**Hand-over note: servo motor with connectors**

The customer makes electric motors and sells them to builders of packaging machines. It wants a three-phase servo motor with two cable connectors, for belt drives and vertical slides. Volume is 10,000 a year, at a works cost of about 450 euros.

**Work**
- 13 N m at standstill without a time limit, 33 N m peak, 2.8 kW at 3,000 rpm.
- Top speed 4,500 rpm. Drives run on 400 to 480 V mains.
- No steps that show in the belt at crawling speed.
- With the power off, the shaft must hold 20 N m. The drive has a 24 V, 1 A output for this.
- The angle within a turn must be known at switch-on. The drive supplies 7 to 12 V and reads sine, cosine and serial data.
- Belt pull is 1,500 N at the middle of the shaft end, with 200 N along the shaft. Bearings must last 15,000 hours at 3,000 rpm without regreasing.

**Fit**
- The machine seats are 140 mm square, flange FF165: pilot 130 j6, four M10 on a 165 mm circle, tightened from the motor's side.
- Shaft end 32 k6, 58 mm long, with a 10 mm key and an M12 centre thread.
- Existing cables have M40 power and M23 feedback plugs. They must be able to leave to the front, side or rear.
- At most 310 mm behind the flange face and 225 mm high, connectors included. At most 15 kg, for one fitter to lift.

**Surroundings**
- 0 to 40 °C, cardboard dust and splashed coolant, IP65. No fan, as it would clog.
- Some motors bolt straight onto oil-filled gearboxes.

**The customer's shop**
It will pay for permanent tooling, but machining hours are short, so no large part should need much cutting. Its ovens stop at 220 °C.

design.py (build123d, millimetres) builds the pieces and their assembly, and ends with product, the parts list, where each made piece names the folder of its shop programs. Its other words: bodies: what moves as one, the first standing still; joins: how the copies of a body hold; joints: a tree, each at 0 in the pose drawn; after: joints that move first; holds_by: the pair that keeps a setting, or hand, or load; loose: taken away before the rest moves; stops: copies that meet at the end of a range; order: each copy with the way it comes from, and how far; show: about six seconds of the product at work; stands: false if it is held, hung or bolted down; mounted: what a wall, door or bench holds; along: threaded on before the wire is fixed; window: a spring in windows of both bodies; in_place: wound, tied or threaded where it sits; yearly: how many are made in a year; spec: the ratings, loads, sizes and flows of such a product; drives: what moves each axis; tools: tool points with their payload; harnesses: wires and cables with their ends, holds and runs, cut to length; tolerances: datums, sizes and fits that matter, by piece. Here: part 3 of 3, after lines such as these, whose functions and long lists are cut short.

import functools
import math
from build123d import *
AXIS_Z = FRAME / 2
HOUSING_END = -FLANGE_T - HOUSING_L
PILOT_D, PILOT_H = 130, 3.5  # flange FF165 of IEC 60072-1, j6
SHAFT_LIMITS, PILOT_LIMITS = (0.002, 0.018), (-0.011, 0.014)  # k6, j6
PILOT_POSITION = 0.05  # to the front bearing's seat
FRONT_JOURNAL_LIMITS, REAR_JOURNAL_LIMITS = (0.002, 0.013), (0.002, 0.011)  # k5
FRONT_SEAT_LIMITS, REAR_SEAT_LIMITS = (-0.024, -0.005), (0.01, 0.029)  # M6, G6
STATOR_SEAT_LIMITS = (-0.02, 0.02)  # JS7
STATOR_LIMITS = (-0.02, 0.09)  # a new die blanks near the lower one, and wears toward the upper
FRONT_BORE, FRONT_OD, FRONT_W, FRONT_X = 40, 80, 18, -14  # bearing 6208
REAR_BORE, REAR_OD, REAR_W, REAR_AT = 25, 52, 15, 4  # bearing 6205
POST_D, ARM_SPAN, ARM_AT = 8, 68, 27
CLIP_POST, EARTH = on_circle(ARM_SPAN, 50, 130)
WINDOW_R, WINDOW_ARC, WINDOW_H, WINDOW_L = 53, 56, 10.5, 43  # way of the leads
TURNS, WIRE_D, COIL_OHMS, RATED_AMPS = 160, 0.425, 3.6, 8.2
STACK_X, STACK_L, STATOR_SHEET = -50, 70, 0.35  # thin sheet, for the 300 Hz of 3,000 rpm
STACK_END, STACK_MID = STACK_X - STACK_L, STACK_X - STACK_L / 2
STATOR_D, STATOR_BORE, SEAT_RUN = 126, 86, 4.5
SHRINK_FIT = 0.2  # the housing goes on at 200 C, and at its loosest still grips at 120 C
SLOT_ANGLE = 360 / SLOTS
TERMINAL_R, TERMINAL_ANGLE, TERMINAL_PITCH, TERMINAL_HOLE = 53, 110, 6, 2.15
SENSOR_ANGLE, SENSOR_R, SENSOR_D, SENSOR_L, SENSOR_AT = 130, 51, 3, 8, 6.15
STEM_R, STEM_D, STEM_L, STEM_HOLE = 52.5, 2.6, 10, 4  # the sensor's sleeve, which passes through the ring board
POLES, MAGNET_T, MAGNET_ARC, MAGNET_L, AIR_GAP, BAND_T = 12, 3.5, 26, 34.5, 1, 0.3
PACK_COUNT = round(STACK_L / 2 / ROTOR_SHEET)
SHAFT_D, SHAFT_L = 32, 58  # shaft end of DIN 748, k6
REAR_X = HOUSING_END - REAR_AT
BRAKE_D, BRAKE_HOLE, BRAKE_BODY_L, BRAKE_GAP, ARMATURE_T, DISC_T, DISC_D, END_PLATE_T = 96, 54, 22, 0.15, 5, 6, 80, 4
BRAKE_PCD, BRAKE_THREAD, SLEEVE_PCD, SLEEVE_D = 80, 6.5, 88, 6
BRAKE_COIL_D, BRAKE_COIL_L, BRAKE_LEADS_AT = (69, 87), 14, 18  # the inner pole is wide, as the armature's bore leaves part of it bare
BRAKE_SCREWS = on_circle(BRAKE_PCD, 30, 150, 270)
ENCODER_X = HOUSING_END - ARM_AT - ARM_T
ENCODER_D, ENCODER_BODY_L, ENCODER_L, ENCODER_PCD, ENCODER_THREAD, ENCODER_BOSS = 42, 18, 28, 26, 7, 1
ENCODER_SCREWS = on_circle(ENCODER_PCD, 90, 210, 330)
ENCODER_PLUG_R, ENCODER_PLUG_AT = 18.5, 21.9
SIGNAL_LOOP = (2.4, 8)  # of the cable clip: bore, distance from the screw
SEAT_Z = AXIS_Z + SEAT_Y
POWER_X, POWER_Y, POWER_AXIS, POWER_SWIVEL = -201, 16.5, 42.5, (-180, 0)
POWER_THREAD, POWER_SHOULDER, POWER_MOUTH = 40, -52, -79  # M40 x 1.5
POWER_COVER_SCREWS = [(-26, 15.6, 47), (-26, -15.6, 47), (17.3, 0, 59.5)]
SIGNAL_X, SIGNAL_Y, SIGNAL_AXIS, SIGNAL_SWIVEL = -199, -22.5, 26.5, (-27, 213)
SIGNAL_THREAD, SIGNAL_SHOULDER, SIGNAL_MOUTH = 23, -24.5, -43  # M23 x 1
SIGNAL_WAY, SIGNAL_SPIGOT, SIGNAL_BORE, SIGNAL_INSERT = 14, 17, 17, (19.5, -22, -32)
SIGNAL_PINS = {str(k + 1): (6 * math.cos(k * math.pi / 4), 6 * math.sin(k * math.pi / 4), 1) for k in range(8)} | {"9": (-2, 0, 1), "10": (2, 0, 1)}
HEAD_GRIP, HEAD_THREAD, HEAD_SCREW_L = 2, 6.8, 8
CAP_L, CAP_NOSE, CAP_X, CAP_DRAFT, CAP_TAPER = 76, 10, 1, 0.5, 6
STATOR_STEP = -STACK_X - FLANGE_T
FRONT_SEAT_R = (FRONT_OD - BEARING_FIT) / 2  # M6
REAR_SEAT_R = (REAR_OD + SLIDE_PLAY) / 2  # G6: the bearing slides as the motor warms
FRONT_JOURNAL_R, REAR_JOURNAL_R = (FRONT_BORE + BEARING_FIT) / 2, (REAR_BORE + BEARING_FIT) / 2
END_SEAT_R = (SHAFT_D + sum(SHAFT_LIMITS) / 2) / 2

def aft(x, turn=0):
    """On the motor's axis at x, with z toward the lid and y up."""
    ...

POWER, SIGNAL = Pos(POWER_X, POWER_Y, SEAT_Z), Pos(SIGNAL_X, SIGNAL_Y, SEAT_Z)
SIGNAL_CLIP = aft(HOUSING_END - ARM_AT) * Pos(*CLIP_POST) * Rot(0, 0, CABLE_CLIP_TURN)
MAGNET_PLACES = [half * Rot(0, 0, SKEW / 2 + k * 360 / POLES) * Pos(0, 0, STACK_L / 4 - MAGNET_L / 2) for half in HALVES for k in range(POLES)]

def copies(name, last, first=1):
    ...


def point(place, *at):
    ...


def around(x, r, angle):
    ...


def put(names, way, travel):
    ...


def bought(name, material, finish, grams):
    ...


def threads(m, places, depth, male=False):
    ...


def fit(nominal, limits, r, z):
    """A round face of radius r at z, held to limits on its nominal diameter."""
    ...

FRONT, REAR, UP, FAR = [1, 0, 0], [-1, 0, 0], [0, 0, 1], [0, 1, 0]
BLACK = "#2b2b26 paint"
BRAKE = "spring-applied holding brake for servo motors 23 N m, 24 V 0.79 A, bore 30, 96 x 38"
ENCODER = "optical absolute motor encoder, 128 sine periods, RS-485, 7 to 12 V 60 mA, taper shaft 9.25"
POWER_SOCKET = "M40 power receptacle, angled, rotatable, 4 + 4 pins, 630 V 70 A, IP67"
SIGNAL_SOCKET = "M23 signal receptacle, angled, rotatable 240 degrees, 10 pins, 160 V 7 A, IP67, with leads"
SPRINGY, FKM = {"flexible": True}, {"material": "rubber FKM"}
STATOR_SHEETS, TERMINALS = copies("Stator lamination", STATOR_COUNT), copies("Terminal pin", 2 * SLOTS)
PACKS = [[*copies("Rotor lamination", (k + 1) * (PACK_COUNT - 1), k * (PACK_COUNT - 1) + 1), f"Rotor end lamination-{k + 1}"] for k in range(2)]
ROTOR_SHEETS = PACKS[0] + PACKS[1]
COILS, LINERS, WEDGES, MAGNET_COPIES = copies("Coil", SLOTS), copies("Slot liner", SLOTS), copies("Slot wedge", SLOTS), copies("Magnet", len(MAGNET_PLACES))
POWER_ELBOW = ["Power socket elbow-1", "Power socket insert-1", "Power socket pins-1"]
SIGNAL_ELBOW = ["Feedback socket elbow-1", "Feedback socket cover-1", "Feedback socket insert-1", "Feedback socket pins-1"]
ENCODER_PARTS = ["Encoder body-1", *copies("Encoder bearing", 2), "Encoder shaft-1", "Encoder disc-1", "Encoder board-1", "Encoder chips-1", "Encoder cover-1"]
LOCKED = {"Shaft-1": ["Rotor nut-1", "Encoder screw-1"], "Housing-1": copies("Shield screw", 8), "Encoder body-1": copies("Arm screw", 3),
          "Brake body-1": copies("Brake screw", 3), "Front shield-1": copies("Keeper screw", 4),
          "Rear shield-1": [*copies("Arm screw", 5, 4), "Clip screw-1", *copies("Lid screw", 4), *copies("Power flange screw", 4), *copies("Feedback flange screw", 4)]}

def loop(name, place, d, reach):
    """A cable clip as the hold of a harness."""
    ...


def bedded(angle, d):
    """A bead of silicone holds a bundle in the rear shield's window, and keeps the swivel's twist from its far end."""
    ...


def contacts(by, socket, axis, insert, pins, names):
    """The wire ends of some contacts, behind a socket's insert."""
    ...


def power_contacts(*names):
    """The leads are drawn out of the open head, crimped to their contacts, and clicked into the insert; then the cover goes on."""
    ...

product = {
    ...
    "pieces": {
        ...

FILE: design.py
        "Shaft key": bought("parallel key DIN6885 A 10 x 8 x 45, steel C45", "steel C45", "bright steel", 27),
        "Brake key": bought("parallel key DIN6885 A 8 x 7 x 16, steel C45", "steel C45", "bright steel", 6),
        "Spring pin": bought("slotted spring pin ISO 8752 5 x 12", "spring steel", "blackened spring steel", 1.1),
        "Brake body": bought(BRAKE, "mild steel S235", "zinc steel", 750) | threads(5, BRAKE_SCREWS, BRAKE_THREAD),
        "Brake coil": bought(BRAKE, "copper, potted", "copper", 170),
        "Brake armature": bought(BRAKE, "mild steel S235", "nitrided grey steel", 170),
        "Brake disc": bought(BRAKE, "steel disc with linings", "blackened steel", 90),
        "Brake hub": bought(BRAKE, "steel C45", "blackened steel", 215),
        "Encoder body": bought(ENCODER, "aluminium 6061-T6", "aluminium", 41) | threads(3, ENCODER_SCREWS, ENCODER_THREAD),
        "Encoder bearing": bought(ENCODER, "bearing steel 100Cr6", "bright steel", 5),
        "Encoder shaft": bought(ENCODER, "stainless steel 303", "stainless steel", 17),
        "Encoder disc": bought(ENCODER, "nickel", "chrome", 4),
        "Encoder board": bought(ENCODER, "FR4", "green plastic", 4),
        "Encoder chips": bought(ENCODER, "epoxy", "black plastic", 1),
        "Encoder cover": bought(ENCODER, "PPS-GF40", "dark grey plastic", 4),
        "Power socket base": bought(POWER_SOCKET, "zinc", BLACK, 80),
        "Power socket elbow": bought(POWER_SOCKET, "zinc", BLACK, 175) | threads(3, [(x, y, z - HEAD_GRIP) for x, y, z in POWER_COVER_SCREWS], -HEAD_THREAD),
        "Power socket cover": bought(POWER_SOCKET, "zinc", BLACK, 45),
        "Power socket insert": bought(POWER_SOCKET, "PA6-GF30 V0", "orange plastic", 18),
        "Power socket pins": bought(POWER_SOCKET, "brass C360", "gold", 13),
        "Power socket head screw": bought(POWER_SOCKET, "steel", "blackened steel", 0.5) | threads(3, [(0, 0)], -HEAD_SCREW_L, male=True),
        "Feedback socket base": bought(SIGNAL_SOCKET, "zinc", BLACK, 16),
        "Feedback socket elbow": bought(SIGNAL_SOCKET, "zinc", BLACK, 76),
        "Feedback socket cover": bought(SIGNAL_SOCKET, "zinc", BLACK, 9),
        "Feedback socket insert": bought(SIGNAL_SOCKET, "PBT-GF30 V0", "green plastic", 4),
        "Feedback socket pins": bought(SIGNAL_SOCKET, "brass C360", "gold", 1),
        "Front O-ring": {"bought": "ORING 119x2"} | FKM,
        "Rear O-ring": {"bought": "ORING 123x2"} | FKM,
        "Lid O-ring": {"bought": "ORING 102x2"} | FKM,
        "Bearing O-ring": {"bought": "ORING 52x1.5"} | FKM,
        "Power O-ring": {"bought": "ORING 32x1.5"} | FKM,
        "Feedback O-ring": {"bought": "ORING 19x1.5"} | FKM,
        "Shield screw": {"bought": "ISO4762 M6x20", "finish": BLACK},
        "Keeper screw": {"bought": "ISO7380 M5x12"},
        "Brake screw": {"bought": "ISO4762 M5x10"},
        "Lid screw": {"bought": "ISO7380 M4x12", "finish": BLACK},
        "Encoder screw": {"bought": "ISO4762 M4x45"},
        "Arm screw": {"bought": "ISO7380 M3x6"},
        "Feedback cable clip": bought("heat-stabilised PA46 P-clip 2.4 mm, 9 wide, M4, 150 C", "PA46", "grey plastic", 0.4),
        "Clip screw": {"bought": "ISO4762 M4x8"},
        "Earth lock washer": bought("spring lock washer M4, DIN 127 B, 4.1 x 7.6 x 0.9", "spring steel", "zinc steel", 0.2),
        "Earth screw": {"bought": "ISO4762 M4x10"},
        "Power flange screw": {"bought": "ISO4762 M4x10", "finish": BLACK},
        "Feedback flange screw": {"bought": "ISO7380 M3x10", "finish": BLACK},
    },
    "tolerances": {
        "Housing": {"features": [fit(STATOR_D, STATOR_SEAT_LIMITS, STATOR_D / 2, STATOR_STEP + STACK_L / 2)]},
        "Stator lamination": {"features": [fit(STATOR_D + SHRINK_FIT, STATOR_LIMITS, (STATOR_D + SHRINK_FIT) / 2, STATOR_SHEET / 2)]},
        "Shaft": {"features": [fit(SHAFT_D, SHAFT_LIMITS, END_SEAT_R, SHAFT_L / 2),
                               fit(FRONT_BORE, FRONT_JOURNAL_LIMITS, FRONT_JOURNAL_R, FRONT_X - FRONT_W / 2),
                               fit(REAR_BORE, REAR_JOURNAL_LIMITS, REAR_JOURNAL_R, REAR_X - REAR_W / 2)]},
        "Front shield": {"features": [fit(PILOT_D, PILOT_LIMITS, PILOT_D / 2, PILOT_H / 2) | {"position": PILOT_POSITION},
                                      fit(FRONT_OD, FRONT_SEAT_LIMITS, FRONT_SEAT_R, FRONT_X - FRONT_W / 2)]},
        "Rear shield": {"features": [fit(REAR_OD, REAR_SEAT_LIMITS, REAR_SEAT_R, z) for z in (REAR_AT + REAR_W / 2, REAR_AT + REAR_W)]},
    },
    "bodies": {
        "frame": ["Housing-1"],
        "rotor": ["Shaft-1", *ROTOR_SHEETS, *MAGNET_COPIES, *copies("Balancing plate", 2), "Rotor nut-1", "Rotor band-1", "Front bearing inner ring-1", "Rear bearing inner ring-1",
                  "Front shim ring-1", "Shaft circlip-1", "Brake circlip-1", "Brake key-1", "Brake hub-1", "Brake disc-1", "Encoder shaft-1", "Encoder disc-1", "Encoder screw-1", "Shaft key-1"],
        "front cage": ["Front bearing balls-1"],
        "rear cage": ["Rear bearing balls-1"],
        "power elbow": [*POWER_ELBOW, "Power socket cover-1", *copies("Power socket head screw", 3)],
        "feedback elbow": SIGNAL_ELBOW,
        "shaft cap": ["Shaft cap-1"],
        "power cap": ["Power cap-1"],
        "feedback cap": ["Feedback cap-1"],
    },
    "joins": [
        # The stack is laser welded along six notches, and shrunk into the housing against a step
        *[[a, b, "weld"] for a, b in zip(STATOR_SHEETS, STATOR_SHEETS[1:])],
        *[[sheet, "Housing-1", "press"] for sheet in STATOR_SHEETS],
        # Varnish bonds winding and insulation wherever they touch; one face of each is named
        ["Coil former-1", STATOR_SHEETS[0], "glue"], ["Coil former-2", STATOR_SHEETS[-1], "glue"], ["Ring board-1", "Coil former-2", "glue"],
        *[[liner, "Coil former-1", "glue"] for liner in LINERS],
        *[[coil, "Coil former-2", "glue"] for coil in COILS],
        *[[wedge, liner, "glue"] for wedge, liner in zip(WEDGES, LINERS)],
        ["Thermistor-1", COILS[int(SENSOR_ANGLE / SLOT_ANGLE)], "glue"],
        *[[pin, other, how] for k, pin in enumerate(TERMINALS) for other, how in (("Coil former-2", "press"), (COILS[k // 2], "solder"), ("Ring board-1", "solder"))],
        # The die presses each rotor sheet's pegs into the next
        *[[a, b, "press"] for pack in PACKS for a, b in zip(pack, pack[1:])],
        # The rotor's sheets drive by their tongues, and the nut clamps them and both plates against the collar
        *[[part, "Shaft-1", "press"] for part in [*ROTOR_SHEETS, *copies("Balancing plate", 2), "Front bearing inner ring-1", "Rear bearing inner ring-1", "Shaft key-1", "Brake key-1"]],
        # Epoxy for 180 C bonds each magnet to all the sheets under it; the middle one is named
        *[[name, PACKS[k // POLES][PACK_COUNT // 2], "glue"] for k, name in enumerate(MAGNET_COPIES)],
        *[["Rotor band-1", name, "glue"] for name in MAGNET_COPIES],
        ["Front bearing outer ring-1", "Front shield-1", "press"], ["Shaft seal-1", "Front shield-1", "press"], ["Spring pin-1", "Housing-1", "press"], ["Spring pin-2", "Housing-1", "press"],
        *[[screw, host, "glue"] for host, screws in LOCKED.items() for screw in screws],
    ],
    "joints": [
        {"name": "shaft", "type": "hinge", "on": "frame", "moves": "rotor", "at": [0, 0, AXIS_Z], "axis": FRONT},
        *[{"name": cage, "type": "hinge", "on": "frame", "moves": cage, "at": [0, 0, AXIS_Z], "axis": FRONT} for cage in ("front cage", "rear cage")],
        # The friction of each socket's own swivel seal keeps its setting
        {"name": "power swivel", "type": "hinge", "on": "frame", "moves": "power elbow", "at": [POWER_X, POWER_Y, SEAT_Z], "axis": UP, "range": POWER_SWIVEL,
         "holds_by": ["Power socket base-1", "Power socket elbow-1"]},
        {"name": "feedback swivel", "type": "hinge", "on": "frame", "moves": "feedback elbow", "at": [SIGNAL_X, SIGNAL_Y, SEAT_Z], "axis": UP, "range": SIGNAL_SWIVEL,
         "after": {"power swivel": -90}, "holds_by": ["Feedback socket base-1", "Feedback socket elbow-1"]},
        {"name": "shaft cap", "type": "slide", "on": "rotor", "moves": "shaft cap", "at": [CAP_X, 0, AXIS_Z], "axis": FRONT, "range": [0, 90], "loose": True},
        {"name": "power cap", "type": "slide", "on": "power elbow", "moves": "power cap", "at": point(POWER, POWER_SHOULDER, 0, POWER_AXIS), "axis": REAR, "range": [0, 45], "loose": True},
        {"name": "feedback cap", "type": "slide", "on": "feedback elbow", "moves": "feedback cap", "at": point(SIGNAL, SIGNAL_SHOULDER, 0, SIGNAL_AXIS), "axis": REAR, "range": [0, 35], "loose": True},
    ],
    "stops": [{"joint": f"{name.lower()} swivel", "at": end, "between": [f"{name} socket elbow-1", f"{name} socket base-1"]}
              for name, swivel in (("Power", POWER_SWIVEL), ("Feedback", SIGNAL_SWIVEL)) for end in swivel],
    # Cold, 1.74 N m an ampere and 106 V at 1,000 rpm: 4,500 rpm unloaded on a 480 V drive. Hot, 13 N m at standstill with 8.2 A.
    "drives": [{"joint": "shaft", "by": ["Coil-1", "Magnet-1"], "rated": 13, "peak": 33, "speed": 27000, "brake": True}],
    "tools": [{"on": "Shaft-1", "at": [SHAFT_L / 2, 0, AXIS_Z], "payload_kg": 5}],  # a pulley or coupling
    "order": [
        {"group": "stator", "steps": [
            {"put": STATOR_SHEETS[:1]},
            *[put(sheet, REAR, 2) for sheet in STATOR_SHEETS[1:]],
            put("Coil former-1", FRONT, 20), put("Coil former-2", REAR, 20), put(TERMINALS, REAR, 15), put(LINERS, REAR, 95),
            {"put": COILS, "in_place": "wound"},
            put(WEDGES, REAR, 95), put("Thermistor-1", REAR, 20), put("Ring board-1", REAR, 20)]},  # then soldered, varnished and cured
        *[{"group": name, "steps": [{"put": pack[-1:]}, *[put(sheet, way, 2) for sheet in pack[-2::-1]]]}  # stacked in the die
          for name, pack, way in zip(("front pack", "rear pack"), PACKS, (FRONT, REAR))],

        {"group": "rotor", "steps": [
            {"put": ["Shaft-1"]}, put("Balancing plate-1", REAR, 155),
            put("@front pack", REAR, 150), put("@rear pack", REAR, 115),  # each at 200 C, when it slides over thread and seat
            put("Balancing plate-2", REAR, 80), put("Rotor nut-1", REAR, 75),
            *[put(name, [round(v, 4) for v in place.x_axis.direction], 5) for name, place in zip(MAGNET_COPIES, MAGNET_PLACES)],
            {"put": ["Rotor band-1"], "in_place": "wound"},  # then cured, magnetised, and balanced by drilling the plates
            put("Brake key-1", FAR, 20), put("Brake hub-1", REAR, 65), put("Brake circlip-1", REAR, 50),
            put(["Rear bearing inner ring-1", "Rear bearing balls-1", "Rear bearing outer ring-1"], REAR, 25)]},
        {"group": "drive end", "steps": [
            {"put": ["Front shield-1"]}, put(["Front bearing outer ring-1", "Front bearing balls-1", "Front bearing inner ring-1"], REAR, 30),
            put("Bearing keeper-1", REAR, 20), put(copies("Keeper screw", 4), REAR, 20), put("Front O-ring-1", REAR, 25),
            put("@rotor", REAR, 110),  # a sleeve through the seal's seat backs the inner ring
            put("Front shim ring-1", FRONT, 80), put("Shaft circlip-1", FRONT, 80),
            put("Shaft seal-1", FRONT, 80)]},  # greased, back first over a sleeve; a stepped tube on the case's rim presses it to its stop
        {"group": "rear end", "steps": [
            {"put": ["Rear shield-1"]}, put("Rear O-ring-1", FRONT, 20), put("Shim ring-1", FRONT, 40), put("Wave washer-1", FRONT, 40),
            put("Bearing O-ring-1", FRONT, 30),  # it keeps shim and wave washer in the seat
            put(["Brake body-1", "Brake coil-1", "Brake armature-1", "Brake disc-1"], FRONT, 20), put(copies("Brake screw", 3), REAR, 75)]},
        {"group": "encoder", "steps": [{"put": ENCODER_PARTS}, put("Torque arm-1", FRONT, 25), put(copies("Arm screw", 3), FRONT, 25)]},
        {"put": ["Housing-1"]}, put("@stator", REAR, 150),  # on a mandrel, which clocks it by a slot
        put("Spring pin-1", FRONT, 15), put("Spring pin-2", REAR, 15),
        put("@drive end", FRONT, 190), put(copies("Shield screw", 4), FRONT, 35),
        put("@rear end", REAR, 65), put(copies("Shield screw", 8, 5), REAR, 75),  # the shaft end is turned until the splines mesh
        # A socket's base and elbow come as one; turned to 45 and to 135 degrees, the elbow bares two flange screws at a time. Here it follows them
        put("Feedback O-ring-1", UP, 10), put("Feedback socket base-1", UP, 20), put(copies("Feedback flange screw", 4), UP, 25), put(SIGNAL_ELBOW, UP, 10),
        put("Power O-ring-1", UP, 10), put("Power socket base-1", UP, 45), put(copies("Power flange screw", 4), UP, 50), put(POWER_ELBOW, UP, 45),
        put("Earth lock washer-1", REAR, 40), put("Earth screw-1", REAR, 50),
        put("Power socket cover-1", UP, 25), put(copies("Power socket head screw", 3), UP, 30),
        put("@encoder", REAR, 50), put("Encoder screw-1", REAR, 65), put(copies("Arm screw", 5, 4), REAR, 45),
        put("Feedback cable clip-1", REAR, 40), put("Clip screw-1", REAR, 50),
        {"group": "lid", "steps": [{"put": ["Lid-1"]}, put("Lid O-ring-1", FRONT, 15)]},
        put("@lid", REAR, 20), put(copies("Lid screw", 4), REAR, 20),
        put("Shaft key-1", FAR, 20), put("Shaft cap-1", FRONT, 65), put("Power cap-1", REAR, 35), put("Feedback cap-1", REAR, 25),
    ],
    # Supplies, all from the drive in its cabinet, which also holds the fuses, the current limit and the stop circuit:
    #   U, V, W: inverter on 400 to 480 V mains, 8.2 A without end, 22 A for seconds -> M40 U, V, W -> ring board J1 -> 18 coils
    #   brake output: 24 V, 0.79 A -> M40 B1, B2 -> brake coil; without it the brake holds
    #   temperature input: 2 mA -> M40 T1, T2 -> thermistor, on sleeved leads of its own
    #   earth: M40 PE -> ring lug on the rear shield
    #   encoder input: 7 to 12 V, 60 mA, with sine, cosine and data pairs -> M23 1 to 8 -> encoder plug
    "harnesses": [
        # The stator's leads run straight back, and are drawn through the rear shield's window as it goes on
        {"name": "Power", "after": "@stator",
         "ends": {"phases": {"board": "Ring board-1", "ref": "J1", "out": REAR},
                  "sensor": {"on": "Thermistor-1", "by": "lead", "at": around(STACK_END - SENSOR_AT - STEM_L, STEM_R, SENSOR_ANGLE), "out": REAR, "row": UP, "pitch": 1.1},
                  "socket": power_contacts("U", "V", "W", "T1", "T2") | {"after": "Power socket elbow-1"}},
         "holds": {"fork": {"at": around(HOUSING_END + 8, WINDOW_R + 2.3, TERMINAL_ANGLE), "along": REAR}, "window": bedded(TERMINAL_ANGLE, 5.3)},
         "runs": [["phases", 32, "fork"], {"via": ["sensor", 38, "fork"], "cover": "sleeve"}, {"via": ["fork", 13, "window"], "cover": "white braid"},
                  {"via": ["window", 120, point(POWER, 2, 0, 0), point(POWER, 2, 0, 30), "socket"], "cover": "white braid"}],
         "wires": [["U", "phases.1", "socket.U", "1.5 mm2 brown PTFE 600 V", RATED_AMPS], ["V", "phases.2", "socket.V", "1.5 mm2 black PTFE 600 V", RATED_AMPS],
                   ["W", "phases.3", "socket.W", "1.5 mm2 grey PTFE 600 V", RATED_AMPS],
                   ["T1", "sensor.1", "socket.T1", "0.25 mm2 white PTFE 600 V", 0.002], ["T2", "sensor.2", "socket.T2", "0.25 mm2 violet PTFE 600 V", 0.002]]},
        {"name": "Brake", "after": "@rear end",
         "ends": {"brake": {"on": "Brake body-1", "by": "lead", "at": around(HOUSING_END + BRAKE_LEADS_AT, BRAKE_D / 2, 90), "out": UP, "row": FAR, "pitch": 1.5},
                  "socket": power_contacts("B1", "B2") | {"after": "Power socket elbow-1"}},
         "holds": {"window": bedded(95, 3.2)},
         "runs": [{"via": ["brake", 29, "window"], "cover": "sleeve"}, {"via": ["window", 116, point(POWER, -2, -6, 0), point(POWER, -2, -6, 28), "socket"], "cover": "sleeve"}],
         "wires": [["BRAKE+", "brake.1", "socket.B1", "0.5 mm2 red PTFE 600 V", 0.79], ["BRAKE-", "brake.2", "socket.B2", "0.5 mm2 blue PTFE 600 V", 0.79]]},
        {"name": "Earth", "after": "Earth screw-1",
         "ends": {"lug": {"on": "Earth screw-1", "by": "ring M4", "at": point(aft(HOUSING_END - ARM_AT), *EARTH), "out": UP, "row": REAR},
                  "socket": power_contacts("PE")},
         "runs": [["lug", 128, point(POWER, -2, 6, 0), point(POWER, -2, 6, 30), "socket"]],
         "wires": [["PE", "socket.PE", "lug.1", "1.5 mm2 green-yellow PTFE"]]},
        # The feedback socket is wired, tested and closed before it is mounted; its small plug goes down through the casting ahead of it
        {"name": "Feedback", "after": "Feedback socket elbow-1",
         "ends": {"encoder": {"on": "Encoder chips-1", "after": "Encoder screw-1", "by": "JST GH 8", "at": point(aft(ENCODER_X), ENCODER_PLUG_R, 0, ENCODER_PLUG_AT), "out": [0, -1, 0], "row": UP},
                  "socket": {"on": "Feedback socket pins-1", **contacts("lead", SIGNAL, SIGNAL_AXIS, SIGNAL_INSERT, SIGNAL_PINS, "12345678")}},
         "holds": {"clip": loop("Feedback cable clip-1", SIGNAL_CLIP, *SIGNAL_LOOP) | {"after": "Feedback cable clip-1"}},
         "runs": [{"via": ["encoder", 50, "clip"], "cover": "twisted"},
                  {"via": ["clip", 98, point(SIGNAL, 0, 0, 0), point(SIGNAL, 0, 0, 18), "socket"], "cover": "twisted"}],
         "wires": [[net, f"encoder.{pin}", f"socket.{pin}", f"AWG28 {colour} PTFE", amps] for pin, (net, colour, amps) in enumerate(
             [("+8V", "red", 0.06), ("GND", "blue", 0.06), ("SIN+", "white", 0.01), ("SIN-", "brown", 0.01),
              ("COS+", "pink", 0.01), ("COS-", "black", 0.01), ("DATA+", "grey", 0.02), ("DATA-", "green", 0.02)], 1)]},
    ],
    "show": [
        {"move": {"shaft cap": 90, "power cap": 45, "feedback cap": 35}, "seconds": 0.8},
        {"move": {"power swivel": -90, "feedback swivel": 90}, "seconds": 1},
        {"move": {"shaft": 90}, "seconds": 0.6},
        {"move": {"shaft": 180}, "seconds": 0.6},
        {"move": {"shaft": 1260}, "seconds": 2, "steady": True},
        {"move": {"shaft": 810}, "seconds": 1},
    ],
    "stands": False,
    "mounted": ["Front shield-1"],
    "spec": {
        "grams": 13300,
        "size": [None, 140, 202],
        "mates": [["Front shield-1", "PCD 165"], ["Shaft-1", "M12"]],
        # A belt's pull, and the peak torque
        "loads": [{"on": "Shaft-1", "newtons": 1500, "way": [0, 0, -1], "at": [SHAFT_L / 2, 0, AXIS_Z]}, {"joint": "shaft", "newton_metres": 33}],
        "volts": 400, "watts": 2800, "ip": 65,  # the drive's mains, which its inverter chops; 9 N m at 3,000 rpm
    },
}
